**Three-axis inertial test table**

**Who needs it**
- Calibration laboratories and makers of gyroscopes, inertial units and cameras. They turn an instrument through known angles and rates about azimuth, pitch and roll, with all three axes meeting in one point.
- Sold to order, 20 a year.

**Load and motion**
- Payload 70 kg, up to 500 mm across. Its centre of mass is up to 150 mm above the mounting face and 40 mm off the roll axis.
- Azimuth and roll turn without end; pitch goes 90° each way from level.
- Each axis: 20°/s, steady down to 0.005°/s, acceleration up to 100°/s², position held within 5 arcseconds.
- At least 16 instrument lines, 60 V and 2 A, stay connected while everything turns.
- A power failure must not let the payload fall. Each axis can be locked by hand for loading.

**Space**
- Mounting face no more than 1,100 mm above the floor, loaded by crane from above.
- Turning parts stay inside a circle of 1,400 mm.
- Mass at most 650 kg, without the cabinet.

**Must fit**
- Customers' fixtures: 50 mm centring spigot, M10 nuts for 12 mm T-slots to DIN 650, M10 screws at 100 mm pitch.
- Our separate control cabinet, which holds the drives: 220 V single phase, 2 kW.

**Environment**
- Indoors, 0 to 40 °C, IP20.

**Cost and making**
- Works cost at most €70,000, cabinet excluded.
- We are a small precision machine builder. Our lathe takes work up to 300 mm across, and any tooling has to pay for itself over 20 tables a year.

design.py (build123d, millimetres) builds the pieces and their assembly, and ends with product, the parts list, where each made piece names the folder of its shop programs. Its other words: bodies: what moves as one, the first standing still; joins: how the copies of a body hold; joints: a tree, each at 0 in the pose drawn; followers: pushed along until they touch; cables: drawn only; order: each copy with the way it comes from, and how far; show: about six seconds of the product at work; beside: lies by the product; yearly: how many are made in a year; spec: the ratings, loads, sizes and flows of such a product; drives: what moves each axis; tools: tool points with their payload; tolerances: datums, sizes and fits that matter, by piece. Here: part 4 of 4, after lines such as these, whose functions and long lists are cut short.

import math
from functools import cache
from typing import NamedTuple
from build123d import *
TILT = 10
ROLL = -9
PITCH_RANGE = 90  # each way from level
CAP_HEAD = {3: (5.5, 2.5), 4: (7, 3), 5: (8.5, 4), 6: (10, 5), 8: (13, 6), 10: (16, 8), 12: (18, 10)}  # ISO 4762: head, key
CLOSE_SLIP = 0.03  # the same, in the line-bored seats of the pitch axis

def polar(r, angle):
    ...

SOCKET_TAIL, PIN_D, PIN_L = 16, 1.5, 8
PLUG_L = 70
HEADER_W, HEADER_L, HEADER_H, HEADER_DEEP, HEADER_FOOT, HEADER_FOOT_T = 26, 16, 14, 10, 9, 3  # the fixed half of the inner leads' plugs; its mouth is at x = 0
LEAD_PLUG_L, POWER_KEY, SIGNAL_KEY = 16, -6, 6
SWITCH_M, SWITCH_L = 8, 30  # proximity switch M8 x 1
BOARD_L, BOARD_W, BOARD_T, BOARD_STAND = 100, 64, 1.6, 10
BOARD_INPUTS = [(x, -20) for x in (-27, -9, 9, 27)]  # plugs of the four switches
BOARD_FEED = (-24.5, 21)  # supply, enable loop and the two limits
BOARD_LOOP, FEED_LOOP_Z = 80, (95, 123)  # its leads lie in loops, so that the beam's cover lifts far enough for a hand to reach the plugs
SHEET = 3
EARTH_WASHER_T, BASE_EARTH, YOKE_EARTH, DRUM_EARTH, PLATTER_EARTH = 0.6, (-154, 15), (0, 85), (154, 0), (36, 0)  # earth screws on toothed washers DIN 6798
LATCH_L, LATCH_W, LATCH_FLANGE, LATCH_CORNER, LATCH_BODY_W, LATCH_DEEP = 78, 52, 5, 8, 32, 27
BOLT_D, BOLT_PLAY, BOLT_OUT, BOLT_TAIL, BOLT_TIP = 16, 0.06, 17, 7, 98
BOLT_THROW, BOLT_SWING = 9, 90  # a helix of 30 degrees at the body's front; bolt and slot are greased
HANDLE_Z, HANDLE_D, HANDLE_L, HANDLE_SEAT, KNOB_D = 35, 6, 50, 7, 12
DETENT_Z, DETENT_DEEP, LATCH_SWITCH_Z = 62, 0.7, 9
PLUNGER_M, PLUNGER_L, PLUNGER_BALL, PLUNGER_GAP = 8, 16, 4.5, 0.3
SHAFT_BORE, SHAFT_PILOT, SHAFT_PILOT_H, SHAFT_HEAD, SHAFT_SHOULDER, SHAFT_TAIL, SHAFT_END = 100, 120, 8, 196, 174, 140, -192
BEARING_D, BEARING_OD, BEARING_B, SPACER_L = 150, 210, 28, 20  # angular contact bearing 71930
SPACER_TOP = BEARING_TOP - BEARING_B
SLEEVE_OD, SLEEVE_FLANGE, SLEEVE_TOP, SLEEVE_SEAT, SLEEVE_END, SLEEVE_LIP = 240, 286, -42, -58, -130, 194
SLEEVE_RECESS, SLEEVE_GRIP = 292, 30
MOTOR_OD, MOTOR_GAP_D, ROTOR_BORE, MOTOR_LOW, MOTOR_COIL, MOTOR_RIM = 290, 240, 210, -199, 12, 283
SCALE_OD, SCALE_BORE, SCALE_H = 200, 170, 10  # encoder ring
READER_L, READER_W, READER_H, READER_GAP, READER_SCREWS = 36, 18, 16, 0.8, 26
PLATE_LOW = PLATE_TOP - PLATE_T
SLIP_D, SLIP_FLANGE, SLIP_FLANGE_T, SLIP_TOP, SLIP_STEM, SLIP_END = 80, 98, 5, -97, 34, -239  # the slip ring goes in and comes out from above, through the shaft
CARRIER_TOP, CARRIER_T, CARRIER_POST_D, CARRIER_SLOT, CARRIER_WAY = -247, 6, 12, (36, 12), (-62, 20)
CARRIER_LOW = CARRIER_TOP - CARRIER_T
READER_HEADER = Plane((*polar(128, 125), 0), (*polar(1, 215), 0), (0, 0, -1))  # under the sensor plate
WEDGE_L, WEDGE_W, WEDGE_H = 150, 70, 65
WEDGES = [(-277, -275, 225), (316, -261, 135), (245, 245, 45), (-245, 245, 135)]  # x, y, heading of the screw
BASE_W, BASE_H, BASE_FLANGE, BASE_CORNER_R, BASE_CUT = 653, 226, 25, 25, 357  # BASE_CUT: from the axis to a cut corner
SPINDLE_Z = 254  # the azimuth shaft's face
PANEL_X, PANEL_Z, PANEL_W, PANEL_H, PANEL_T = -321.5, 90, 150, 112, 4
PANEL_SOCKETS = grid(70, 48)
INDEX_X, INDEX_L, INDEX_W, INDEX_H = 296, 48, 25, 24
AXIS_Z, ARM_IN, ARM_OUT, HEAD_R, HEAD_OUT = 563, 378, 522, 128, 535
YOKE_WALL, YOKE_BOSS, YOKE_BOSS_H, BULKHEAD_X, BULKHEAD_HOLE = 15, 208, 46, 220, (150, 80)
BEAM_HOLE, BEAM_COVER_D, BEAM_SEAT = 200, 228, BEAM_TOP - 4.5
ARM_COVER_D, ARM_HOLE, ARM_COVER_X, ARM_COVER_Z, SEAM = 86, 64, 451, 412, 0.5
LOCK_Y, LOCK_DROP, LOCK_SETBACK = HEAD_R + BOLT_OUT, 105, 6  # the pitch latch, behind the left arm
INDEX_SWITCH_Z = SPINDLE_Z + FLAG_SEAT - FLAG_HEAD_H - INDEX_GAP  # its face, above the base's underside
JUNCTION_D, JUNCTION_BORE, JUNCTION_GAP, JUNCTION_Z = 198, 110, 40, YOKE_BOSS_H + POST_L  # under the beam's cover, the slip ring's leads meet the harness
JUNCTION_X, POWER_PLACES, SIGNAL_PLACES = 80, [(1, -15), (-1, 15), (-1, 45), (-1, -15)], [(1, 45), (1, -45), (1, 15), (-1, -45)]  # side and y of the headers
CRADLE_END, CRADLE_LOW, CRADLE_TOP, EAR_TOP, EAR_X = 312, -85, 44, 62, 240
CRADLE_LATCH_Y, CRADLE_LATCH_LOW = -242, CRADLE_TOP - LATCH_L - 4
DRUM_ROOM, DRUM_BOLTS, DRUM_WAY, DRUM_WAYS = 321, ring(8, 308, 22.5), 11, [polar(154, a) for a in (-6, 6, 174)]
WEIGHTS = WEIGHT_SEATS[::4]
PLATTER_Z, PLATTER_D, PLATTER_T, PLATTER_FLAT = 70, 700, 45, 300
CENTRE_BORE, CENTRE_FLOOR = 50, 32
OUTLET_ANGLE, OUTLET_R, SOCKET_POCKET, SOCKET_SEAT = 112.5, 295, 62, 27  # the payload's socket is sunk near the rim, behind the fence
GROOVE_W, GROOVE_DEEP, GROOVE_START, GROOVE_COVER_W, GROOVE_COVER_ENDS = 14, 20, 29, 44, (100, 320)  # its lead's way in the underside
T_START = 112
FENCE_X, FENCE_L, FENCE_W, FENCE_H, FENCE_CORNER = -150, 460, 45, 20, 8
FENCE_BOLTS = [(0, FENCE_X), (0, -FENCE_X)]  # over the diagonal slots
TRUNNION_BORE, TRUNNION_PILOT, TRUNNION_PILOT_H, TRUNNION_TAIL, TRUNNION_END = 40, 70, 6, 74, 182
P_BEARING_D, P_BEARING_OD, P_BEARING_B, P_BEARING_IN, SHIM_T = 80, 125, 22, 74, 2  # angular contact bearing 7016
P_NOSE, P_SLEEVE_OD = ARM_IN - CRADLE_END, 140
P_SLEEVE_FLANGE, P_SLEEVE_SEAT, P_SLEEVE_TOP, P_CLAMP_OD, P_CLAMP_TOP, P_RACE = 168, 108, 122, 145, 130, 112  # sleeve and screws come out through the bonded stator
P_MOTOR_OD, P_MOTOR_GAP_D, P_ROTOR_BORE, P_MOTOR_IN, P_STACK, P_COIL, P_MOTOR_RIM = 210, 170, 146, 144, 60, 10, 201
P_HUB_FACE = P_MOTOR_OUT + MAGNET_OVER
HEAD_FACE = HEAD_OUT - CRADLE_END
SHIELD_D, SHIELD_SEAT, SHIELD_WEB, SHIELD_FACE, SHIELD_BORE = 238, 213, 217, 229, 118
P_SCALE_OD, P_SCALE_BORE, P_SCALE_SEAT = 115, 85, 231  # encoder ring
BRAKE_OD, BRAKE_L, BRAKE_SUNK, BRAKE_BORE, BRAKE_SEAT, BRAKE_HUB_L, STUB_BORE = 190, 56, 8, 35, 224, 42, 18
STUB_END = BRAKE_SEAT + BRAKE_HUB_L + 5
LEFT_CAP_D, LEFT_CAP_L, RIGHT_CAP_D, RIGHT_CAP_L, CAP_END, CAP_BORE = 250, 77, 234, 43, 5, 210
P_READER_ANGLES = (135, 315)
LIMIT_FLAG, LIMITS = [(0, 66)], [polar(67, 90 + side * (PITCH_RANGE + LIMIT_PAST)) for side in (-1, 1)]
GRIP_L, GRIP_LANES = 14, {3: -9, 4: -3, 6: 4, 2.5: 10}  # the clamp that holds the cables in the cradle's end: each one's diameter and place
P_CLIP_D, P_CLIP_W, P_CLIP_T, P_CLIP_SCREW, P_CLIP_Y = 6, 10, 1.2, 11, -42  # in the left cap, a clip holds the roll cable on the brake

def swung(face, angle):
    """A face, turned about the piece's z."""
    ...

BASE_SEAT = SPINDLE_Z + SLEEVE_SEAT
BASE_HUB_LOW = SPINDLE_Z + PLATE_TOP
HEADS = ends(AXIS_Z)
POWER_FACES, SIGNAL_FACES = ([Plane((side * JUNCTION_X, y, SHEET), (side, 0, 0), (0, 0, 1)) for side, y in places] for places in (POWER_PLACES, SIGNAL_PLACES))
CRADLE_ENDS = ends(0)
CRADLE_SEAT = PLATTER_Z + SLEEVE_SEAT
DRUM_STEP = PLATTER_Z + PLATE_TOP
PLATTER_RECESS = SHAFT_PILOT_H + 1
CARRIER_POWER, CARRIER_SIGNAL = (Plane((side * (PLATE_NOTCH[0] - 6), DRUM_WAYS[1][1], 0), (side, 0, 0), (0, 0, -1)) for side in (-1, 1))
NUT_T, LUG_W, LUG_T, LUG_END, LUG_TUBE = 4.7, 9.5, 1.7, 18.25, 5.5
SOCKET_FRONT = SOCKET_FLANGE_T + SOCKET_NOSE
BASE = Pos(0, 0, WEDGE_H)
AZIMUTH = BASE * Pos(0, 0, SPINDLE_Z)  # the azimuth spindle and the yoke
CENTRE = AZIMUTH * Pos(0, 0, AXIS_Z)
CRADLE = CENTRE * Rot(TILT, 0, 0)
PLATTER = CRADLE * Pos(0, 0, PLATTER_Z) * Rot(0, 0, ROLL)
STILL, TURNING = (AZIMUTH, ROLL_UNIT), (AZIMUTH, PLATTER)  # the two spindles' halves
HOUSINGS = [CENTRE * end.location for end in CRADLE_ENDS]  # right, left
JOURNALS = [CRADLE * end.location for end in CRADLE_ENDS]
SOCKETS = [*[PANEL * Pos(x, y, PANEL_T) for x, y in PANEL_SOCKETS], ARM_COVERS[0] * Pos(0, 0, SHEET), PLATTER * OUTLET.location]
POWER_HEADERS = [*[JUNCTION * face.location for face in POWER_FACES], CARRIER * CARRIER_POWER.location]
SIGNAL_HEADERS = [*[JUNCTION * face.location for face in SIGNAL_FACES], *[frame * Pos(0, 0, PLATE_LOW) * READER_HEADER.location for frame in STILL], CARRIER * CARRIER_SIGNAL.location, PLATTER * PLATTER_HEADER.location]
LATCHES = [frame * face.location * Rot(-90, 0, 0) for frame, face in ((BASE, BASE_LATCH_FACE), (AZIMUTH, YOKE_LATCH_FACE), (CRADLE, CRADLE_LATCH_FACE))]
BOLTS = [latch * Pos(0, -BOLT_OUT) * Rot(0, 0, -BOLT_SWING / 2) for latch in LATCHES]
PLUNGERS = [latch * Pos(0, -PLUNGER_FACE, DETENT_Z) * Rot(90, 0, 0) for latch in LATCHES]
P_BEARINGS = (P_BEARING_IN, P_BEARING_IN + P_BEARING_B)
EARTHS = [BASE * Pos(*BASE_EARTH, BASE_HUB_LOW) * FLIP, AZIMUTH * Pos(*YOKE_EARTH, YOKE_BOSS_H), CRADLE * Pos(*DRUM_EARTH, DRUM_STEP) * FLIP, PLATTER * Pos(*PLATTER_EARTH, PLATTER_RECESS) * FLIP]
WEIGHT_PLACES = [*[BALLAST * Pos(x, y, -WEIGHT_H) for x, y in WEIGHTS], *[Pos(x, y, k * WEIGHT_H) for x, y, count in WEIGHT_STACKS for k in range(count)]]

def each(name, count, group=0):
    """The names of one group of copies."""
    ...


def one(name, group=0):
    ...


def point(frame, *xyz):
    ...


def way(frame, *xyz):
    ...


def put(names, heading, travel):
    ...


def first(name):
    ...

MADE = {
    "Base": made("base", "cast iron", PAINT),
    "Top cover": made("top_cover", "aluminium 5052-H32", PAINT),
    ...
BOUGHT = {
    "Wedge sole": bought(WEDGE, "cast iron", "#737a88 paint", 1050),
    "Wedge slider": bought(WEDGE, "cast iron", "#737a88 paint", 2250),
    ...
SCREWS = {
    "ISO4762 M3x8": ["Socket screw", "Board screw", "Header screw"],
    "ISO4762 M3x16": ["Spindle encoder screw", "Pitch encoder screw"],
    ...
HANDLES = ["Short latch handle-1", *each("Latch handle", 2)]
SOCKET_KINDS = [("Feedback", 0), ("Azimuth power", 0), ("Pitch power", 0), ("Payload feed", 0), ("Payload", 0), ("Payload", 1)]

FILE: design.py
SOCKET_NAMES = [[one(f"{kind} socket {part}", k) for part in ("shell", "insert")] for kind, k in SOCKET_KINDS]
PAIRS = [(kind, k, place) for kind, places in (("Power", POWER_HEADERS), ("Signal", SIGNAL_HEADERS)) for k, place in enumerate(places)]
ON_JUNCTION, ON_PLATES, ON_CARRIER, ON_PLATTER = [0, 1, 2, 3, 5, 6, 7, 8], [9, 10], [4, 11], [12]  # which of the pairs


def bearing(kind, n):
    return [one(f"{kind} bearing {part}", n) for part in ("outer ring", "balls", "inner ring")]


def spindle_steps(k, axis):
    """The spindle is built on the bench and goes in from above."""
    up, down = way(STILL[k], 0, 0, 1), way(STILL[k], 0, 0, -1)
    return [
        {"group": f"{axis} shaft", "steps": [first(f"{axis} shaft-1"), put(one("Shaft dowel", k), up, 30), put(one("Rotor hub dowel", k), down, 30)]},
        {"group": f"{axis} spindle", "steps": [
            first(one("Spindle sleeve", k)), put(bearing("Spindle", 2 * k), up, 100), put(one("Outer spacer", k), up, 70), put(one("Inner spacer", k), up, 70), put(bearing("Spindle", 2 * k + 1), up, 50),
            put(one("Spindle clamp ring", k), up, 30), put(each("Spindle clamp screw", 8, k), up, 30), put(f"@{axis} shaft", up, 220), put(one("Spindle lock nut", k), down, 110)]},
        put(f"@{axis} spindle", up, 260), put(each("Spindle sleeve screw", 8, k), up, 80)]


def header_steps(*pairs):
    return [put(names, way(PAIRS[n][2], 0, 0, 1), 20) for n in pairs for names in (one(f"{PAIRS[n][0]} header", PAIRS[n][1]), each("Header screw", 2, n))]


def plug_steps(*pairs):
    """On the junction plate, a plug comes in through the beam's opening and over its header."""
    moves = [(HEADER_DEEP + 2, 0, 0), (0, 0, 20), (-45, 0, 0), (0, 0, 80)]
    return [{"put": [one(f"{PAIRS[n][0]} plug", PAIRS[n][1])], "path": [way(PAIRS[n][2], *move) for move in (moves if n in ON_JUNCTION else moves[:2])]} for n in pairs]


def drive_steps(k, axis):
    """Motor and encoder follow from below: the rotor first, so that the stator's seat guides the stator over the magnets."""
    up, down = way(STILL[k], 0, 0, 1), way(STILL[k], 0, 0, -1)
    return [
        {"group": f"{axis} rotor", "steps": [first(one("Rotor hub", k)), put(f"{axis} rotor-1", up, 80)]},
        put(f"@{axis} rotor", down, 160), *[put("Roll brake armature-1", down, 110)] * k, put(each(f"{axis} hub screw", 8), down, 110),
        put([f"{axis} stator-1", f"{axis} windings-1"], down, 160), put(one("Stator ring", k), down, 100),
        put(one("Spindle encoder ring", k), down, 70), put(each("Spindle encoder screw", 6, k), down, 70),
        {"group": f"{axis} sensor plate", "steps": [first(one("Sensor plate", k)), *header_steps(ON_PLATES[k])]},
        put(f"@{axis} sensor plate", down, 80), put(each("Sensor plate screw", 4, k), down, 80), put(each("Sensor plate dowel", 2, k), down, 80),
        put(each("Encoder read head", 2, k), down, 70), put(each("Read head screw", 4, k), down, 70), *plug_steps(ON_PLATES[k])]


def slip_ring_steps(k):
    up = way(STILL[k], 0, 0, 1)
    return [put([one("Slip ring case", k), one("Slip ring stem", k)], up, 280), put(each("Slip ring screw", 4, k), up, 220)]


def weight_steps(k):
    up = way(WEIGHT_PLACES[k], 0, 0, 1)
    return [{"group": f"weight {k + 1}", "steps": [first(one("Balance weight", k)), put(one("Weight stud", k), up, 20)]}, put(f"@weight {k + 1}", FACE_DOWN if k < len(WEIGHTS) else up, 20)]


def latch_steps(k):
    front, back, along = way(LATCHES[k], 0, -1, 0), way(LATCHES[k], 0, 1, 0), way(LATCHES[k], 0, 0, 1)
    return [
        put(one("Lock switch", k), front, 40),
        {"group": f"latch {k + 1}", "steps": [first(one("Latch body", k)), put(one("Latch bolt", k), along, 90), put(HANDLES[k], way(BOLTS[k], 0, -1, 0), 30),
                                            put([one("Plunger body", k), one("Plunger ball", k)], back, 20)]},
        put(f"@latch {k + 1}", front, 40), put(each("Latch screw", 4, k), front, 40)]


def socket_steps(k):
    heading = way(SOCKETS[k], 0, 0, 1)
    return [put(SOCKET_NAMES[k], heading, 40), put(each("Socket screw", 4, k), heading, 30)]


def earth_steps(k, travel):
    return [put(one(name, k), way(EARTHS[k], 0, 0, 1), travel) for name in ("Toothed washer", "Earth screw")]


def trunnion_steps(k):
    out, inward = way(HOUSINGS[k], 0, 0, 1), way(HOUSINGS[k], 0, 0, -1)
    return [{"group": f"trunnion {k + 1}", "steps": [first(one("Trunnion", k)), put(one("Pitch hub dowel", k), out, 30), put(one("Trunnion dowel", k), inward, 30)]},
            put(f"@trunnion {k + 1}", out, 250), put(each("Trunnion screw", 10, k), out, 250)]


def pitch_steps(k, kind):
    out = way(HOUSINGS[k], 0, 0, 1)
    shims = [[put(name, out, 170)] if k == 0 else [] for name in each("Pitch shim", 2)]
    return [
        put(one("Pitch sleeve", k), out, 170), put(each("Pitch sleeve screw", 8, k), out, 150),
        *shims[0], put(bearing("Pitch", 2 * k), out, 170), put(bearing("Pitch", 2 * k + 1), out, 150), *shims[1],
        put(one("Pitch clamp ring", k), out, 120), put(each("Pitch clamp screw", 6, k), out, 120), put(one("Pitch lock nut", k), out, 120),
        {"group": f"{kind} rotor", "steps": [first(f"{kind} hub-1"), put(one("Pitch rotor", k), out, 140), put("Brake key-1", way(JOURNALS[k], 0, 1, 0), 15) if k else put("Limit flag screw-1", out, 40)]},
        put(f"@{kind} rotor", out, 110), put(each("Pitch hub screw", 6, k), out, 110), put([one("Pitch stator", k), one("Pitch windings", k)], out, 150),
        put(f"{kind} shield-1", out, 80), put(each("Shield screw", 6, k), out, 40)]


UP, DOWN, LEFT, RIGHT, FRONT = [0, 0, 1], [0, 0, -1], [-1, 0, 0], [1, 0, 0], [0, -1, 0]
FACE_UP, FACE_DOWN = way(CRADLE, 0, 0, 1), way(CRADLE, 0, 0, -1)
BASE_STEPS = [
    first("Base-1"), *spindle_steps(0, "Azimuth"), *drive_steps(0, "Azimuth"), put("Torque arm-1", DOWN, 70), put(each("Torque arm screw with thread lock", 2), DOWN, 70), *slip_ring_steps(0), *earth_steps(0, 60),
    {"group": "panel", "steps": [first("Connector panel-1"), put("Earth stud-1", RIGHT, 30), put("Toothed washer-5", LEFT, 20), put("Earth nut-1", LEFT, 20), put("Earth lug-1", LEFT, 20), put("Earth nut-2", LEFT, 20),
                                 *[step for k in range(4) for step in socket_steps(k)]]},
    put("@panel", LEFT, 40), put(each("Panel screw", 4), LEFT, 40), *latch_steps(0),
    put("Index block-1", UP, 30), put(each("Index block screw", 2), UP, 40), put("Index switch-1", UP, 40),
    put("Top cover-1", UP, 60), put(each("Top cover screw", 8), UP, 30),
    put("Bottom cover-1", DOWN, 30), put(each("Bottom cover screw", 8), DOWN, 20)]
YOKE_STEPS = [
    first("Yoke-1"), put("Lock bush-1", DOWN, 30), put("Index flag screw-1", DOWN, 20), *earth_steps(1, 130),
    put("Buffer dowel-1", LEFT, 40), put("Pitch buffer-1", LEFT, 50), put("Buffer screw-1", LEFT, 70), *latch_steps(1)]
CRADLE_STEPS = [
    first("Cradle-1"), put("Cable clamp-1", RIGHT, 40), put("Cable clamp-2", LEFT, 40), put(each("Stop dog", 2), RIGHT, 50), put(each("Cradle screw", 2), FACE_DOWN, 20),
    *spindle_steps(1, "Roll"), put("Drum-1", FACE_DOWN, 80), put(each("Drum screw", 8), FACE_DOWN, 140), *drive_steps(1, "Roll"), *earth_steps(2, 80),
    {"group": "roll brake", "steps": [first("Brake carrier-1"), put("Roll brake magnet-1", FACE_UP, 20), put(each("Roll brake screw", 4), FACE_DOWN, 30), *header_steps(*ON_CARRIER)]},
    put(each("Carrier post", 4), FACE_DOWN, 70), put("@roll brake", FACE_DOWN, 70), put(each("Carrier screw", 4), FACE_DOWN, 80), *slip_ring_steps(1), *plug_steps(*ON_CARRIER),
    put("Ballast plate-1", FACE_DOWN, 20), put(each("Ballast plate screw", 8), FACE_DOWN, 40), *[step for k in range(len(WEIGHTS)) for step in weight_steps(k)],
    put("Lock plate-1", LEFT, 20), put(each("Lock plate screw", 4), LEFT, 30), put("Lock socket-1", LEFT, 20), put("Lock socket screw-1", LEFT, 60), *latch_steps(2)]
PLATTER_STEPS = [  # its two leads are long enough to be joined while it hangs over the shaft
    first("Platter-1"), put("Lock bush-2", FACE_DOWN, 30), *socket_steps(5), *header_steps(*ON_PLATTER), *plug_steps(*ON_PLATTER), *earth_steps(3, 30),
    put("Groove cover-1", FACE_DOWN, 20), put(each("Groove cover screw", 4), FACE_DOWN, 20), put("Trim weight-1", FACE_DOWN, 20), put(each("Trim weight screw", 3), FACE_DOWN, 40),
    *[{"put": [one("T-nut", k)], "path": [way(PLATTER, *Vector(FENCE_X, y).normalized() * (T_START - math.hypot(FENCE_X, y))), way(PLATTER, 0, 0, 30)]} for k, (_, y) in enumerate(FENCE_BOLTS)],
    put("Fence-1", FACE_UP, 20), put(each("Fence screw", 2), FACE_UP, 40)]
SPARE_WEIGHTS = range(len(WEIGHTS), len(WEIGHT_PLACES))
WEDGE_PARTS = [[one(f"Wedge {part}", k) for part in ("sole", "slider", "top", "screw")] for k in range(len(WEDGES))]
ORDER = [
    {"group": "base", "steps": BASE_STEPS}, first("@base"), *[put(parts, DOWN, 20) for parts in WEDGE_PARTS],  # the base is lowered on its wedges
    {"group": "yoke", "steps": YOKE_STEPS}, put("@yoke", UP, 60), put(each("Yoke washer", 12), UP, 130), put(each("Yoke screw", 12), UP, 200),
    {"group": "junction", "steps": [first("Junction plate-1"), *header_steps(*ON_JUNCTION)]},
    put(each("Junction spacer", 4), UP, 130), put("@junction", UP, 110), put(each("Junction screw", 4), UP, 130),
    {"group": "cradle", "steps": CRADLE_STEPS}, put("@cradle", UP, 420), *trunnion_steps(0), *trunnion_steps(1), *pitch_steps(0, "Encoder"), *pitch_steps(1, "Brake"),
    put("Pitch encoder ring-1", RIGHT, 20), put(each("Pitch encoder screw", 6), RIGHT, 30), put(each("Encoder read head", 2, 2), RIGHT, 20), put(each("Read head screw", 4, 2), RIGHT, 30), put(each("Limit switch", 2), RIGHT, 40),
    put(each("Stay spacer", 2), RIGHT, 30), put("Cable stay-1", RIGHT, 20), put(each("Stay screw", 2), RIGHT, 40), {"put": ["Cable tie-1"], "in_place": "tied"},
    put("Right cap-1", RIGHT, 50), put(each("Right cap screw", 4), RIGHT, 60),
    put(["Brake body-1", "Brake rotor-1"], LEFT, 60), put(each("Brake screw", 3), LEFT, 70), put("Brake circlip-1", LEFT, 30), put("Cable clip-1", LEFT, 20), put("Cable clip screw-1", LEFT, 20),
    put("Left cap-1", LEFT, 80), put(each("Left cap screw", 4), LEFT, 100),
    {"group": "arm socket", "steps": [first("Socket cover-1"), *socket_steps(4)]}, put("@arm socket", FRONT, 30), put("Arm cover-1", FRONT, 20), put(each("Arm cover screw", 8), FRONT, 20),
    *plug_steps(*ON_JUNCTION),
    {"group": "beam cover", "steps": [first("Beam cover-1"), put(each("Board standoff", 4), UP, 15), put("Interlock board-1", DOWN, 15), put(each("Board screw", 4), DOWN, 15)]},
    put("@beam cover", UP, 40), put(each("Beam cover screw", 6), UP, 30),
    {"group": "platter", "steps": PLATTER_STEPS}, put("@platter", FACE_UP, 120), put(each("Platter screw", 8), FACE_UP, 70),
    put([f"{kind} plug-1" for kind, _ in SOCKET_KINDS[:4]], LEFT, 30), *[step for k in SPARE_WEIGHTS for step in weight_steps(k)]]


# ---------------------------------------------------------------- what moves as one
def groups(k, counts):
    return [copy for name, count in counts.items() for copy in each(name, count, k)]


def pair_names(*pairs):
    return [copy for n in pairs for copy in (one(f"{PAIRS[n][0]} header", PAIRS[n][1]), one(f"{PAIRS[n][0]} plug", PAIRS[n][1]), *each("Header screw", 2, n))]


SPINDLE_STILL = {"Spindle sleeve": 1, "Spindle sleeve screw": 8, "Spindle bearing outer ring": 2, "Spindle bearing balls": 2, "Outer spacer": 1, "Spindle clamp ring": 1, "Spindle clamp screw": 8, "Stator ring": 1,
                 "Sensor plate": 1, "Sensor plate screw": 4, "Sensor plate dowel": 2, "Encoder read head": 2, "Read head screw": 4, "Slip ring stem": 1}
SPINDLE_TURNING = {"Spindle bearing inner ring": 2, "Inner spacer": 1, "Spindle lock nut": 1, "Rotor hub": 1, "Rotor hub dowel": 1, "Shaft dowel": 1, "Spindle encoder ring": 1,
                   "Spindle encoder screw": 6, "Slip ring case": 1, "Slip ring screw": 4, "Lock bush": 1}
PITCH_STILL = {"Pitch sleeve": 1, "Pitch sleeve screw": 8, "Pitch bearing outer ring": 2, "Pitch clamp ring": 1, "Pitch clamp screw": 6, "Pitch stator": 1, "Pitch windings": 1, "Shield screw": 6, "Arm cover screw": 4}
PITCH_TURNING = {"Trunnion": 1, "Trunnion screw": 10, "Trunnion dowel": 1, "Pitch bearing inner ring": 2, "Pitch bearing balls": 2, "Pitch lock nut": 1, "Pitch rotor": 1, "Pitch hub screw": 6, "Pitch hub dowel": 1}
EARTH = {"Toothed washer": 1, "Earth screw": 1}
LATCH_STILL = {"Latch body": 1, "Latch screw": 4, "Plunger body": 1, "Lock switch": 1}
AXES = ("azimuth", "pitch", "roll")
BODIES = {
    "base": ["Base-1"],
    "yoke": [*groups(1, EARTH), *groups(0, SPINDLE_TURNING), *groups(0, PITCH_STILL), *groups(1, PITCH_STILL), *groups(1, LATCH_STILL), *SOCKET_NAMES[4], *each("Socket screw", 4, 4), *pair_names(*ON_JUNCTION),
             *groups(0, {"Interlock board": 1, "Board standoff": 4, "Board screw": 4, "Junction plate": 1, "Junction spacer": 4, "Junction screw": 4}), *groups(2, {"Encoder read head": 2, "Read head screw": 4}),
             *groups(0, {"Yoke": 1, "Yoke washer": 12, "Yoke screw": 12, "Azimuth shaft": 1, "Azimuth rotor": 1, "Azimuth hub screw": 8, "Index flag screw": 1, "Beam cover": 1, "Beam cover screw": 6, "Socket cover": 1,
                         "Arm cover": 1, "Pitch buffer": 1, "Buffer dowel": 1, "Buffer screw": 1, "Pitch shim": 2, "Encoder shield": 1, "Brake shield": 1, "Limit switch": 2, "Brake body": 1, "Brake screw": 3, "Cable stay": 1,
                         "Stay spacer": 2, "Stay screw": 2, "Cable tie": 1, "Cable clip": 1, "Cable clip screw": 1, "Right cap": 1, "Right cap screw": 4, "Left cap": 1, "Left cap screw": 4})],
    "cradle": [*groups(2, EARTH), *groups(1, SPINDLE_STILL), *groups(0, PITCH_TURNING), *groups(1, PITCH_TURNING), *groups(2, LATCH_STILL), *pair_names(ON_PLATES[1], *ON_CARRIER),
               *groups(0, {"Cradle": 1, "Cradle screw": 2, "Cable clamp": 2, "Drum": 1, "Drum screw": 8, "Roll stator": 1, "Roll windings": 1, "Roll brake magnet": 1, "Roll brake screw": 4, "Brake carrier": 1,
                           "Carrier post": 4, "Carrier screw": 4, "Ballast plate": 1, "Ballast plate screw": 8, "Balance weight": 2, "Weight stud": 2, "Stop dog": 2, "Lock plate": 1, "Lock plate screw": 4,
                           "Lock socket": 1, "Lock socket screw": 1, "Encoder hub": 1, "Brake hub": 1, "Pitch encoder ring": 1, "Pitch encoder screw": 6, "Limit flag screw": 1,
                           "Brake rotor": 1, "Brake key": 1, "Brake circlip": 1})],
    "platter": [*groups(3, EARTH), *groups(1, SPINDLE_TURNING), *SOCKET_NAMES[5], *each("Socket screw", 4, 5), *pair_names(*ON_PLATTER),
                *groups(0, {"Platter": 1, "Platter screw": 8, "Roll shaft": 1, "Roll rotor": 1, "Roll hub screw": 8, "Roll brake armature": 1, "Groove cover": 1, "Groove cover screw": 4, "Trim weight": 1,
                            "Trim weight screw": 3, "Fence": 1, "Fence screw": 2, "T-nut": 2})],
    **{f"{axis} bolt": [one("Latch bolt", k), HANDLES[k]] for k, axis in enumerate(AXES)},
    **{f"{axis} detent": [one("Plunger ball", k)] for k, axis in enumerate(AXES)},
}
JOINS = [
    ["Azimuth stator-1", "Base-1", "glue"], ["Azimuth rotor-1", "Rotor hub-1", "glue"], ["Roll stator-1", "Drum-1", "glue"], ["Roll rotor-1", "Rotor hub-2", "glue"],
    ["Stator ring-1", "Base-1", "glue"], ["Stator ring-2", "Drum-1", "glue"],
    ["Pitch stator-1", "Yoke-1", "glue"], ["Pitch stator-2", "Yoke-1", "glue"], ["Pitch rotor-1", "Encoder hub-1", "glue"], ["Pitch rotor-2", "Brake hub-1", "glue"],
    *[[one(dowel, k), shaft, "press"] for dowel in ("Shaft dowel", "Rotor hub dowel") for k, shaft in enumerate(("Azimuth shaft-1", "Roll shaft-1"))],
    *[[one(dowel, k), one("Trunnion", k), "press"] for dowel in ("Trunnion dowel", "Pitch hub dowel") for k in range(2)],
    *[[name, "Beam cover-1", "press"] for name in each("Board standoff", 4)],
    *[[name, frame, "press"] for k, frame in enumerate(("Base-1", "Drum-1")) for name in each("Sensor plate dowel", 2, k)],
    *[[name, "Cradle-1", "press"] for name in each("Stop dog", 2)],
    *[[one("Weight stud", k), one("Balance weight", k), "glue"] for k in range(len(WEIGHT_PLACES))],  # thread lock
    ["Index switch-1", "Index block-1", "glue"], ["Spindle lock nut-1", "Azimuth shaft-1", "glue"], ["Spindle lock nut-2", "Roll shaft-1", "glue"],  # thread lock
    ["Cable tie-1", "Cable stay-1", "tie"],
    *[[name, one("Latch bolt", k), "glue"] for k, name in enumerate(HANDLES)],  # retaining compound on stem and thread
    ["Buffer dowel-1", "Yoke-1", "press"], ["Lock bush-1", "Yoke-1", "press"], ["Lock bush-2", "Platter-1", "press"], *[[name, "Cradle-1", "press"] for name in each("Cable clamp", 2)],
    *[["Base-1", name, "rests"] for name in each("Wedge top", len(WEDGES))],
]
LOCKED_AT = [{}, {"pitch": -TILT}, {"roll": -ROLL}]
JOINTS = [
    {"name": "azimuth", "type": "hinge", "on": "base", "moves": "yoke", "at": point(AZIMUTH, 0, 0, 0), "axis": UP},
    {"name": "pitch", "type": "hinge", "on": "yoke", "moves": "cradle", "at": point(CENTRE, 0, 0, 0), "axis": RIGHT, "range": [-PITCH_RANGE - TILT, PITCH_RANGE - TILT]},
    {"name": "roll", "type": "hinge", "on": "cradle", "moves": "platter", "at": point(PLATTER, 0, 0, 0), "axis": FACE_UP},
    # A latch has no thread: its handle runs in a slot that is shaped to a helix, which turns the bolt as it is drawn
    *[{"name": f"{axis} latch", "type": "screw", "on": body, "moves": f"{axis} bolt", "at": point(BOLTS[k], 0, 0, HANDLE_Z), "axis": way(BOLTS[k], 0, 0, 1), "pitch": 360 * BOLT_THROW / BOLT_SWING,
       "range": [0, BOLT_SWING], "after": LOCKED_AT[k], "holds_by": [one("Plunger ball", k), one("Latch bolt", k)]} for k, (axis, body) in enumerate(zip(AXES, BODIES))],
    *[{"name": f"{axis} detent", "type": "slide", "on": body, "moves": f"{axis} detent", "at": point(PLUNGERS[k], 0, 0, 0), "axis": way(PLUNGERS[k], 0, 0, -1), "range": [0, PLUNGER_GAP + DETENT_DEEP]}
      for k, (axis, body) in enumerate(zip(AXES, BODIES))],
]


# ---------------------------------------------------------------- sizes that are held closer than their process would
def gauged(face, seat, size, *more):
    """face: a point where the piece seats; seat: one on the round that centres it; more: other features that run true with these."""
    return {"general": "ISO 2768-mK", "datums": [face, seat], "features": [{"at": seat, "size": size}, *more]}


# The yoke's pad and two seats are finished in one holding, and so are the cradle's two ends: 0.03 over their span is 8 to 10 seconds of arc.
# At assembly the yoke's pad and the roll sleeve's seat are scraped until the axes are square within 5 seconds, and the platter is skimmed on its own bearings.
TOLERANCES = {
    **{name: gauged([0, SHAFT_HEAD / 2 - 3, 0], [BEARING_D / 2, 0, SPACER_TOP], "js5") for name in ("Azimuth shaft", "Roll shaft")},
    "Trunnion": gauged([TRUNNION_PILOT / 2 + 5, 0, 0], [P_BEARING_D / 2, 0, P_BEARINGS[1]], "js5", {"at": [(TRUNNION_PILOT - CLOSE_SLIP) / 2, 0, -TRUNNION_PILOT_H / 2], "size": "js5", "position": 0.01}),
    "Spindle sleeve": gauged([SLEEVE_OD / 2 + 10, 0, SLEEVE_SEAT], [BEARING_OD / 2, 0, SPACER_TOP], "H6"),
    "Pitch sleeve": gauged([0, P_SLEEVE_OD / 2 + 10, P_SLEEVE_SEAT], [P_BEARING_OD / 2, 0, P_BEARINGS[1]], "H6", {"at": [(P_SLEEVE_OD - CLOSE_SLIP) / 2, 0, P_SLEEVE_SEAT - 20], "size": "js5", "position": 0.01}),
    "Base": gauged([SLEEVE_OD / 2 + 10, 0, BASE_SEAT], [SLEEVE_OD / 2, 0, BASE_SEAT - SLEEVE_GRIP / 2], "H8"),
    "Yoke": gauged([0, YOKE_BOSS / 2, 0], [SHAFT_PILOT / 2, 0, YOKE_BOSS_H / 2], "H8", *[{"at": point(head.location, P_SLEEVE_OD / 2, 0, P_SLEEVE_SEAT - 20), "size": "H6", "position": 0.03} for head in HEADS]),
    "Cradle": gauged([SLEEVE_OD / 2 + 10, 0, CRADLE_SEAT], [SLEEVE_OD / 2, 0, CRADLE_SEAT - SLEEVE_GRIP / 2], "H8",
                     *[{"at": point(end.location, TRUNNION_PILOT / 2, 0, -TRUNNION_PILOT_H / 2), "size": "H6", "position": 0.03} for end in CRADLE_ENDS],
                     *[{"at": point(end.location, TRUNNION_PILOT / 2 + 10, 0, 0), "place": 0.015} for end in CRADLE_ENDS]),
    "Platter": gauged([0, SHAFT_HEAD / 2, 0], [SHAFT_PILOT / 2, 0, SHAFT_PILOT_H / 2], "H8", {"at": [CENTRE_BORE / 2, 0, (CENTRE_FLOOR + PLATTER_T) / 2], "size": "H8", "position": 0.12},
                      {"at": [*polar(200, 22.5), PLATTER_T], "place": 0.01}),
    "together": [["Sensor plate", "Base"], ["Sensor plate", "Drum"]],  # reamed once the plate is centred on the encoder ring
}


def lay(body, frame, d, *corner_points):
    """A cable's run along straight lines, with its corners bent to a little over three diameters."""
    spots = [Vector(*p) for p in corner_points]
    heads_to = [(b - a).normalized() for a, b in zip(spots, spots[1:])]
    run = [(spots[0], heads_to[0])]
    for corner, before, after in zip(spots[1:], heads_to, heads_to[1:]):
        back = 3.3 * d * math.tan(math.radians(before.get_angle(after)) / 2)
        run += [(corner - before * back, before), (corner + after * back, after)]
    run.append((spots[-1], heads_to[-1]))
    return [[body, point(frame, *spot), way(frame, *heading)] for spot, heading in run]


def cable(d, *runs, finish="black rubber"):
    return {"d": d, "finish": finish, "through": [spot for body, frame, *corner_points in runs for spot in lay(body, frame, d, *corner_points)]}


def in_head(k, *spots):
    """Places in a pitch unit, as places in the yoke."""
    return [tuple(HEADS[k].from_local_coords(spot)) for spot in spots]


def along_arm(side, y, z=75, inset=0):
    return [(side * (335 - inset), y, z), (side * (455 - inset), y, 275)]


def to_cap(k, lane, end):
    """Up the arm and under the stator, slanting in toward the axis as far as end."""
    slant = math.tan(math.radians(25))
    return in_head(k, (lane, -175, 150), *[(lane, -101.3 + (z - HEAD_FACE) * slant, z) for z in (168, end)])


def from_slip_ring(face, x, y):
    """Up the azimuth shaft to the back of a header on the junction plate."""
    side, lane = face.x_dir.X, face.origin.Y
    return [(x, y, SLIP_TOP), (x, y, JUNCTION_LEADS), *[(side * 38, lane, JUNCTION_LEADS)] * (lane != y), (side * (JUNCTION_X - HEADER_L), lane, JUNCTION_LEADS)]


def from_junction(face, lane, z=75, inset=0):
    """From a plug on the junction plate along the beam and up into the arm."""
    side = face.x_dir.X
    return [*[(side * (JUNCTION_X + LEAD_PLUG_L + x), face.origin.Y, JUNCTION_LEADS) for x in (0, 25)], (side * (BULKHEAD_X - 30), lane, z), *along_arm(side, lane, z, inset)]


def on_header(face, z, *lengths):
    """Places on the line of a header's leads; z: that of the piece that carries it."""
    return [tuple(face.from_local_coords((x, 0, HEADER_H / 2)) + Vector(0, 0, z)) for x in lengths]


def coil(r, angle, top, drop, count):
    """The corners of a loose coil, a sixth of a turn apart."""
    return [(*polar(r, angle + 60 * k), top - k * drop) for k in range(count)]


def to_board(n, side=1):
    """From the bulkhead round a loop of spare lead and up to a switch's plug."""
    (x, y), z = BOARD_INPUTS[n], 100 + 4 * n
    start = side * (BULKHEAD_X - 30)
    return [(start, -y, z), (start, BOARD_LOOP - y, z), (x, BOARD_LOOP - y, z), (x, -y, z), (x, -y, BOARD_LOW)]


def board_feed():
    """Up the azimuth shaft and round a loop of spare lead to the board."""
    (x, y), (low, high) = BOARD_FEED, FEED_LOOP_Z
    return [(x, -y, SLIP_TOP), (x, -y, low), (x, -y - BOARD_LOOP, low), (x, -y - BOARD_LOOP, high), (x, -y, high), (x, -y, BOARD_LOW)]


def from_socket(k, y=0, z=0):
    across, high = PANEL_SOCKETS[k]
    return [(x, y - across, PANEL_Z + high + z) for x in (PANEL_X - PANEL_T + SOCKET_TAIL, -255)]


def to_stem(angle, start=205):
    """Low over the cover, clear of what turns above, and up to the azimuth slip ring's stem."""
    return [(*polar(r, angle), SPINDLE_Z + z) for r, z in ((start, STEM_LEADS - 14), (60, STEM_LEADS - 14), (SLIP_STEM / 2, STEM_LEADS))]


def trailing(k, bulge, lane):
    across, high = PANEL_SOCKETS[k]
    y, z, floor = -across, WEDGE_H + PANEL_Z + high, 6
    start = PANEL_X - PANEL_T - SOCKET_FRONT - PLUG_L
    return cable(11, ("base", Location(), (start, y, z), (-bulge, y, z), (-bulge - 25, 200, floor), (-420, lane, floor), (520, lane, floor), (760, lane - 70, floor)))


EARTH_WIRE = "#7fae2a plastic"
BOARD_LOW = BEAM_SEAT + SHEET - BOARD_STAND - BOARD_T
EARTH_HEAD = EARTH_WASHER_T + 5
STEM_LEADS, READER_Z, READER_Y = SLIP_END + 5, PLATE_LOW - HEADER_H / 2, SCALE_OD / 2 + READER_GAP + READER_W / 2
JUNCTION_LEADS, CARRIER_LEADS = JUNCTION_Z + SHEET + HEADER_H / 2, PLATTER_Z + CARRIER_LOW - HEADER_H / 2
PLATTER_LEADS, GROOVE_LEAD, CARRIER_Y = PLATTER_RECESS - HEADER_H / 2, GROOVE_DEEP - 6, DRUM_WAYS[1][1]
CARRIER_BACK, CARRIER_PLUG = CARRIER_SIGNAL.origin.X - HEADER_L, CARRIER_SIGNAL.origin.X + LEAD_PLUG_L
LUG_X = PANEL_X - PANEL_T - EARTH_WASHER_T - NUT_T - LUG_TUBE / 2
READER_LEAD = [*on_header(READER_HEADER, PLATE_LOW, -HEADER_L, -30), *[(x, READER_Y, READER_Z) for x in (-32, -READER_L / 2)]]
READER_LINK = [(x, side * y, READER_Z) for side in (-1, 1) for x, y in ((READER_L / 2, READER_Y), (60, READER_Y), (114, 50))[::-side]]
P_READER_R, P_READER_Z = P_SCALE_OD / 2 + READER_GAP + READER_W / 2, SHIELD_FACE + 8
P_READER = HOUSINGS[0] * Rot(0, 0, P_READER_ANGLES[1])
RIGHT_TURN, LEFT_TURN = HEAD_FACE + RIGHT_CAP_L - CAP_END - 5, SHIELD_FACE + BRAKE_L + P_CLIP_T + P_CLIP_D / 2

COIL_FOOT = (CRADLE_END + P_MOTOR_IN - P_COIL / 2, AXIS_Z - P_MOTOR_RIM / 2 + 1.5)
COIL_R = (MOTOR_RIM + MOTOR_GAP_D) / 4
SWITCH_BACK = SWITCH_L + BOLT_D / 2 + 1 - BOLT_OUT  # behind the latch's seat
LOCK_SWITCH_X, LOCK_SWITCH_Z = LATCH_SWITCH_Z - ARM_IN - LOCK_SETBACK - LATCH_L, AXIS_Z - LOCK_DROP
ROLL_SWITCH_Z = CRADLE_TOP - LATCH_L + LATCH_SWITCH_Z
BASE_SWITCH_Z = BASE_H - LATCH_L + LATCH_SWITCH_Z


def through_right(lane):
    """Round the turn in the right cap and into the trunnion."""
    return to_cap(0, lane, RIGHT_TURN) + in_head(0, (lane, 0, RIGHT_TURN), (lane, 0, P_HUB_FACE))


def in_beam(spot):
    return tuple(HEADS[0].from_local_coords(Vector(*spot).rotate(Axis.Z, P_READER_ANGLES[1])))


# The cabinet (220 V 50 Hz, 2 kW) holds the fuses, four drives, the 24 V supply, the contactor and the stop button.
# On the stop button, or when the enable loop opens, the drives brake all axes to rest; then both brakes close and the contactor takes the drives' power. Without power the brakes close and relays short the windings.
# Earth: cabinet -> a lead of its own (6 mm2) and a core in each power cable -> the panel's stud -> the base's earth screw -> three slip ring circuits side by side -> the yoke's
#   -> through the right trunnion -> the drum's -> roll slip ring -> the platter's.
# 310 V bus, 9 A peak: azimuth drive -> azimuth power socket (shell 20) -> azimuth motor, 4 x 1.5 + 2 x 0.25 mm2.
# 310 V bus, 2 x 6 A and 3 A peak: two pitch drives and the roll drive -> pitch power socket (shell 24) -> 0.75 mm2 cores -> azimuth slip ring -> junction plate -> each pitch motor (4 x 0.75 + 2 x 0.25 mm2)
#   and, through the left trunnion and a plug on the brake's carrier, the roll motor (8 x 0.34 mm2, with its brake and thermistor).
# Each pitch motor has a drive of its own, which finds and stores that motor's commutation angle against the pitch encoder; the left drive follows the right one's torque. So rotors and stators need no clocking.
# Thermistors: each has a pair in its motor's cable. The azimuth's -> azimuth power socket -> its drive; those of pitch and roll -> junction plate -> six 2 A circuits of the slip ring -> feedback socket -> their drives.
# 24 V, 1.7 A and 1.1 A: brake outputs of the right pitch drive and the roll drive -> pitch power socket -> slip ring -> pitch brake (2 x 0.5 mm2) and, in the roll motor's cable, roll brake.
# 5 V, 1.5 A: encoder inputs of the drives -> feedback socket (shell 32) -> azimuth heads; -> slip ring -> pitch heads and, through the right trunnion, roll heads. The second head of each pair hangs on the first.
# The cabinet's speed watch compares the two heads of each axis every millisecond, and stops all axes if they disagree or pass 30 degrees a second. The index switch only marks the azimuth's zero.
# 24 V, 0.2 A, enable loop: cabinet -> a link in each power socket -> feedback socket -> the azimuth lock switch's relay in the cabinet -> slip ring -> the board's relays of the pitch and roll lock switches -> cabinet.
# 24 V, 10 mA each: limit switches -> board -> slip ring -> feedback socket -> the pitch drives' two direction inputs. A limit bars its own direction only, so the cradle can be driven back.
# Payload, 60 V 2 A a line: payload feed socket (shell 28) -> slip ring -> socket on the left arm, and through the right trunnion and the roll slip ring -> socket near the platter's rim.
# What runs through a trunnion is torsion cable for 360 degrees a metre each way; it is held at both ends, and twists a quarter turn over 260 mm. Its contacts go into their plugs after it is threaded.
CABLES = [
    trailing(0, 500, 345), trailing(1, 520, 381), trailing(2, 485, 369), trailing(3, 470, 357),
    cable(5, ("base", Location(), (LUG_X, 0, WEDGE_H + PANEL_Z - LUG_END), *[(x, 0, WEDGE_H + PANEL_Z - 36) for x in (LUG_X, -455)], *[(x, y, 2.5) for x, y in ((-480, 200), (-410, 334), (520, 334), (760, 264))])),
    cable(8, ("base", BASE, *from_socket(1), (-215, 0, 12), (-COIL_R, 0, 12), (-COIL_R, 0, SPINDLE_Z + MOTOR_LOW - MOTOR_COIL)), finish="orange rubber"),
    cable(10, ("base", BASE, *from_socket(2), *to_stem(205)), finish="orange rubber"),
    cable(7, ("base", BASE, *from_socket(3), *to_stem(150))),
    cable(7, ("base", BASE, *from_socket(0, -5, -4), *to_stem(167))),
    cable(4, ("base", BASE, *from_socket(0, 4, -4), (-190, 45, SPINDLE_Z + READER_Z), *on_header(READER_HEADER, SPINDLE_Z + PLATE_LOW, 60, LEAD_PLUG_L))),
    *[cable(4, (body, frame, *run)) for body, frame in zip(("base", "cradle"), STILL) for run in (READER_LEAD, READER_LINK)],
    cable(3, ("base", BASE, *from_socket(0, 5, 4), *[(x, 0, BASE_SWITCH_Z) for x in (-255, PANEL_X + SWITCH_BACK)])),
    cable(3, ("base", BASE, *from_socket(0, -2, 6), (-170, 120, 46), (-80, 200, 46), (80, 200, 46), (180, 110, 46), (INDEX_X, 0, 150), (INDEX_X, 0, INDEX_SWITCH_Z - SWITCH_L))),
    *[cable(3, ("base", BASE, (PANEL_X + 5, 0, PANEL_Z), (-285, 0, PANEL_Z), (-285, -32, PANEL_Z + z), (PANEL_X - PANEL_T + SOCKET_TAIL, -32, PANEL_Z + z)), finish=EARTH_WIRE) for z in (-20, 20)],
    cable(3, ("base", BASE, (PANEL_X + 5, 0, PANEL_Z), (-270, 0, PANEL_Z), (-200, BASE_EARTH[1], 20), *[(*BASE_EARTH, z) for z in (20, BASE_HUB_LOW - EARTH_HEAD)]), finish=EARTH_WIRE),
    cable(3, ("base", BASE, (*BASE_EARTH, BASE_HUB_LOW - EARTH_HEAD), (*BASE_EARTH, SPINDLE_Z + STEM_LEADS - 14), *to_stem(178, 110)), finish=EARTH_WIRE),

    # from the azimuth slip ring
    cable(3, ("yoke", AZIMUTH, (0, 32, SLIP_TOP), (0, 32, 75), *[(*YOKE_EARTH, z) for z in (75, YOKE_BOSS_H + EARTH_HEAD)]), finish=EARTH_WIRE),
    cable(4, ("yoke", AZIMUTH, *board_feed())),
    *[cable(d, ("yoke", AZIMUTH, *from_slip_ring(face, x, y)), finish="orange rubber") for face, (d, x, y) in zip(POWER_FACES, ((7, 22, -15), (7, -22, 15), (6, -12, 28), (4, -32, -15)))],
    *[cable(d, ("yoke", AZIMUTH, *from_slip_ring(face, x, y))) for face, (d, x, y) in zip(SIGNAL_FACES, ((4, 12, 28), (4, 12, -28), (6, 22, 15), (6, -12, -28)))],

    # in the yoke, and through the trunnions
    *[cable(7, ("yoke", AZIMUTH, *from_junction(face, 0, 90, 20), *[(face.x_dir.X * COIL_FOOT[0], 0, z) for z in (400, COIL_FOOT[1])]), finish="orange rubber") for face in POWER_FACES[:2]],
    cable(6, ("yoke", AZIMUTH, *from_junction(POWER_FACES[2], 12), *to_cap(1, 0, 226), *in_head(1, (0, -100, LEFT_TURN), (0, 0, LEFT_TURN), (0, 0, STUB_END - 10))),
          ("cradle", CRADLE, *[(x, -GRIP_LANES[6], 0) for x in (-CRADLE_END, -240)], (-195, CARRIER_Y, -38), *[(*DRUM_WAYS[2], z) for z in (-38, CARRIER_LEADS)], (-CARRIER_PLUG, CARRIER_Y, CARRIER_LEADS)),
          finish="orange rubber"),
    cable(4, ("yoke", AZIMUTH, *from_junction(POWER_FACES[3], -10), *to_cap(1, 10, 222), *in_head(1, (10, -101.5, 250), (10, -math.sqrt((BRAKE_OD / 2) ** 2 - 100), 262)))),
    cable(6, ("yoke", AZIMUTH, *from_junction(SIGNAL_FACES[3], -24), (-ARM_COVER_X, -50, ARM_COVER_Z), (-ARM_COVER_X, SOCKET_TAIL - HEAD_R, ARM_COVER_Z))),
    cable(3, ("yoke", AZIMUTH, *[(LOCK_SWITCH_X, y, LOCK_SWITCH_Z) for y in (HEAD_R - SWITCH_BACK, 85)], *along_arm(-1, 22, 100)[::-1], *to_board(0, -1))),
    *[cable(3, ("yoke", AZIMUTH, *in_head(0, *[(x, y, z) for z in (P_HUB_FACE + 7 + SWITCH_L, RIGHT_TURN)], (0.8 * x, -62, RIGHT_TURN)), *to_cap(0, lane, RIGHT_TURN)[::-1], *along_arm(1, 2 * lane, 100 + 4 * n)[::-1], *to_board(n)))
      for n, lane, (x, y) in zip((3, 2), (17.5, -14), LIMITS)],
    cable(4, ("yoke", AZIMUTH, *from_junction(SIGNAL_FACES[0], 26), *to_cap(0, 14, P_READER_Z), in_beam((P_READER_R, -42, P_READER_Z)), in_beam((P_READER_R, -READER_L / 2, P_READER_Z)))),
    cable(4, ("yoke", P_READER, *[(x, y, P_READER_Z) for x, y in ((P_READER_R, READER_L / 2), (P_READER_R, 55), (25, 88), (-25, 88), (-P_READER_R, 55), (-P_READER_R, READER_L / 2))])),
    cable(3, ("yoke", AZIMUTH, *to_board(1)[::-1], *along_arm(1, -18, 104), *through_right(GRIP_LANES[3])),
          ("cradle", CRADLE, *[(x, GRIP_LANES[3], 0) for x in (CRADLE_END, 250)], (175, -35, -30), (118, -70, -30), (70, -135, -30), *[(0, y, ROLL_SWITCH_Z) for y in (-195, CRADLE_LATCH_Y + SWITCH_BACK)])),
    cable(4, ("yoke", AZIMUTH, *from_junction(SIGNAL_FACES[1], -12), *through_right(GRIP_LANES[4])),
          ("cradle", CRADLE, *[(x, GRIP_LANES[4], 0) for x in (CRADLE_END, 240)], (195, DRUM_WAYS[0][1], -38), *[(*DRUM_WAYS[0], z) for z in (-38, PLATTER_Z + READER_Z)],
           *on_header(swung(READER_HEADER, 180), PLATTER_Z + PLATE_LOW, 45, LEAD_PLUG_L))),
    cable(2.5, ("yoke", AZIMUTH, *[(*YOKE_EARTH, z) for z in (YOKE_BOSS_H + EARTH_HEAD, 95)], (150, 20, 95), *along_arm(1, 20, 95), *through_right(GRIP_LANES[2.5])),
          ("cradle", CRADLE, *[(x, GRIP_LANES[2.5], 0) for x in (CRADLE_END, 240)], (195, -12.5, -30), *[(DRUM_EARTH[0], -12.5, z) for z in (-30, DRUM_STEP - 22)], (DRUM_EARTH[0], 5, DRUM_STEP - 22), (DRUM_EARTH[0], 5, DRUM_STEP - 2)),
          finish=EARTH_WIRE),
    cable(6, ("yoke", AZIMUTH, *from_junction(SIGNAL_FACES[2], 12), *through_right(GRIP_LANES[6])),
          ("cradle", CRADLE, *[(x, GRIP_LANES[6], 0) for x in (CRADLE_END, 240)], (195, CARRIER_Y, -38), *[(*DRUM_WAYS[1], z) for z in (-38, CARRIER_LEADS)], (CARRIER_PLUG, CARRIER_Y, CARRIER_LEADS))),

    # under the roll brake's carrier: motor, brake, and the slip ring's payload and earth leads
    cable(5, ("cradle", CRADLE, *[(x, y, CARRIER_LEADS) for x, y in ((-CARRIER_BACK, 14), (-80, 14), (-80, -20), (-130, -20))], (-130, -20, PLATTER_Z + MOTOR_LOW - MOTOR_COIL)), finish="orange rubber"),
    cable(3, ("cradle", CRADLE, (-CARRIER_BACK, CARRIER_WAY[1], CARRIER_LEADS), *[(*CARRIER_WAY, z) for z in (CARRIER_LEADS, PLATTER_Z + CARRIER_TOP)])),
    cable(6, ("cradle", CRADLE, *[(x, y, CARRIER_LEADS) for x, y in ((CARRIER_BACK, CARRIER_Y), (60, CARRIER_Y), (35, 0), (4, 0))], (4, 0, PLATTER_Z + SLIP_END))),
    cable(2.5, ("cradle", CRADLE, (-8, 0, PLATTER_Z + SLIP_END), *[(x, 0, CARRIER_LEADS - 6) for x in (-8, 138)], *[(x, 0, DRUM_STEP - 3) for x in (138, DRUM_EARTH[0] - CAP_HEAD[5][0] / 2)]), finish=EARTH_WIRE),

    # in the roll shaft the leads lie in coils, which let the platter be lifted 200 mm
    cable(6, ("platter", PLATTER * Rot(0, 0, OUTLET_ANGLE), *[(x, 0, PLATTER_LEADS) for x in (-8 - LEAD_PLUG_L, -44)], *coil(44, 180, -38, 6, 6), *[(-30, 0, z) for z in (-72, SLIP_TOP)])),
    cable(6, ("platter", PLATTER * Rot(0, 0, OUTLET_ANGLE), *[(x, 0, PLATTER_LEADS) for x in (HEADER_L - 8, 22)], *[(x, 0, GROOVE_LEAD) for x in (44, 245)],
              *[(x, 0, SOCKET_SEAT - SOCKET_TAIL - 3) for x in (OUTLET_R - 22, OUTLET_R)])),
    cable(2.5, ("platter", PLATTER, *[(*PLATTER_EARTH, z) for z in (PLATTER_RECESS - EARTH_HEAD, -14)], *coil(20, 60, -20, 5, 12), (20, 0, SLIP_TOP)), finish=EARTH_WIRE),
]

product = {
    "name": "Three-axis inertial test table (rate table robot)",
    "yearly": 20,
    "pieces": {**MADE, **BOUGHT, **{name: {"bought": size} for size, names in SCREWS.items() for name in names}},
    "bodies": BODIES,
    "joins": JOINS,
    "joints": JOINTS,
    "followers": [{"joint": f"{axis} detent", "between": [one("Plunger ball", k), one("Latch bolt", k)], "toward": -1} for k, axis in enumerate(AXES)],
    "drives": [
        {"joint": "azimuth", "by": ["Azimuth stator-1", "Azimuth rotor-1"], "rated": 105, "peak": 300, "speed": 20},
        {"joint": "pitch", "by": ["Pitch stator-1", "Pitch rotor-1"], "rated": 116, "peak": 340, "speed": 20, "brake": True},
        {"joint": "roll", "by": ["Roll stator-1", "Roll rotor-1"], "rated": 35, "peak": 60, "speed": 20, "brake": True},  # its drive's current limit sets the peak
    ],
    "tools": [{"on": "Platter-1", "at": point(PLATTER, 0, 0, PLATTER_T), "payload_kg": 70}],
    "tolerances": TOLERANCES,
    "beside": [one(name, k) for k in SPARE_WEIGHTS for name in ("Balance weight", "Weight stud")],
    "cables": CABLES,
    "order": ORDER,
    "show": [
        {"move": {"azimuth": 40, "pitch": 40, "roll": 60}, "seconds": 1.5},
        {"move": {"azimuth": -40, "pitch": -70, "roll": 200}, "seconds": 3},
        {"move": {"azimuth": 0, "pitch": 0, "roll": 360}, "seconds": 2},
    ],
    "spec": {"grams": 552000, "volts": 220, "watts": 2000, "ip": 20, "celsius": [0, 40]},
}
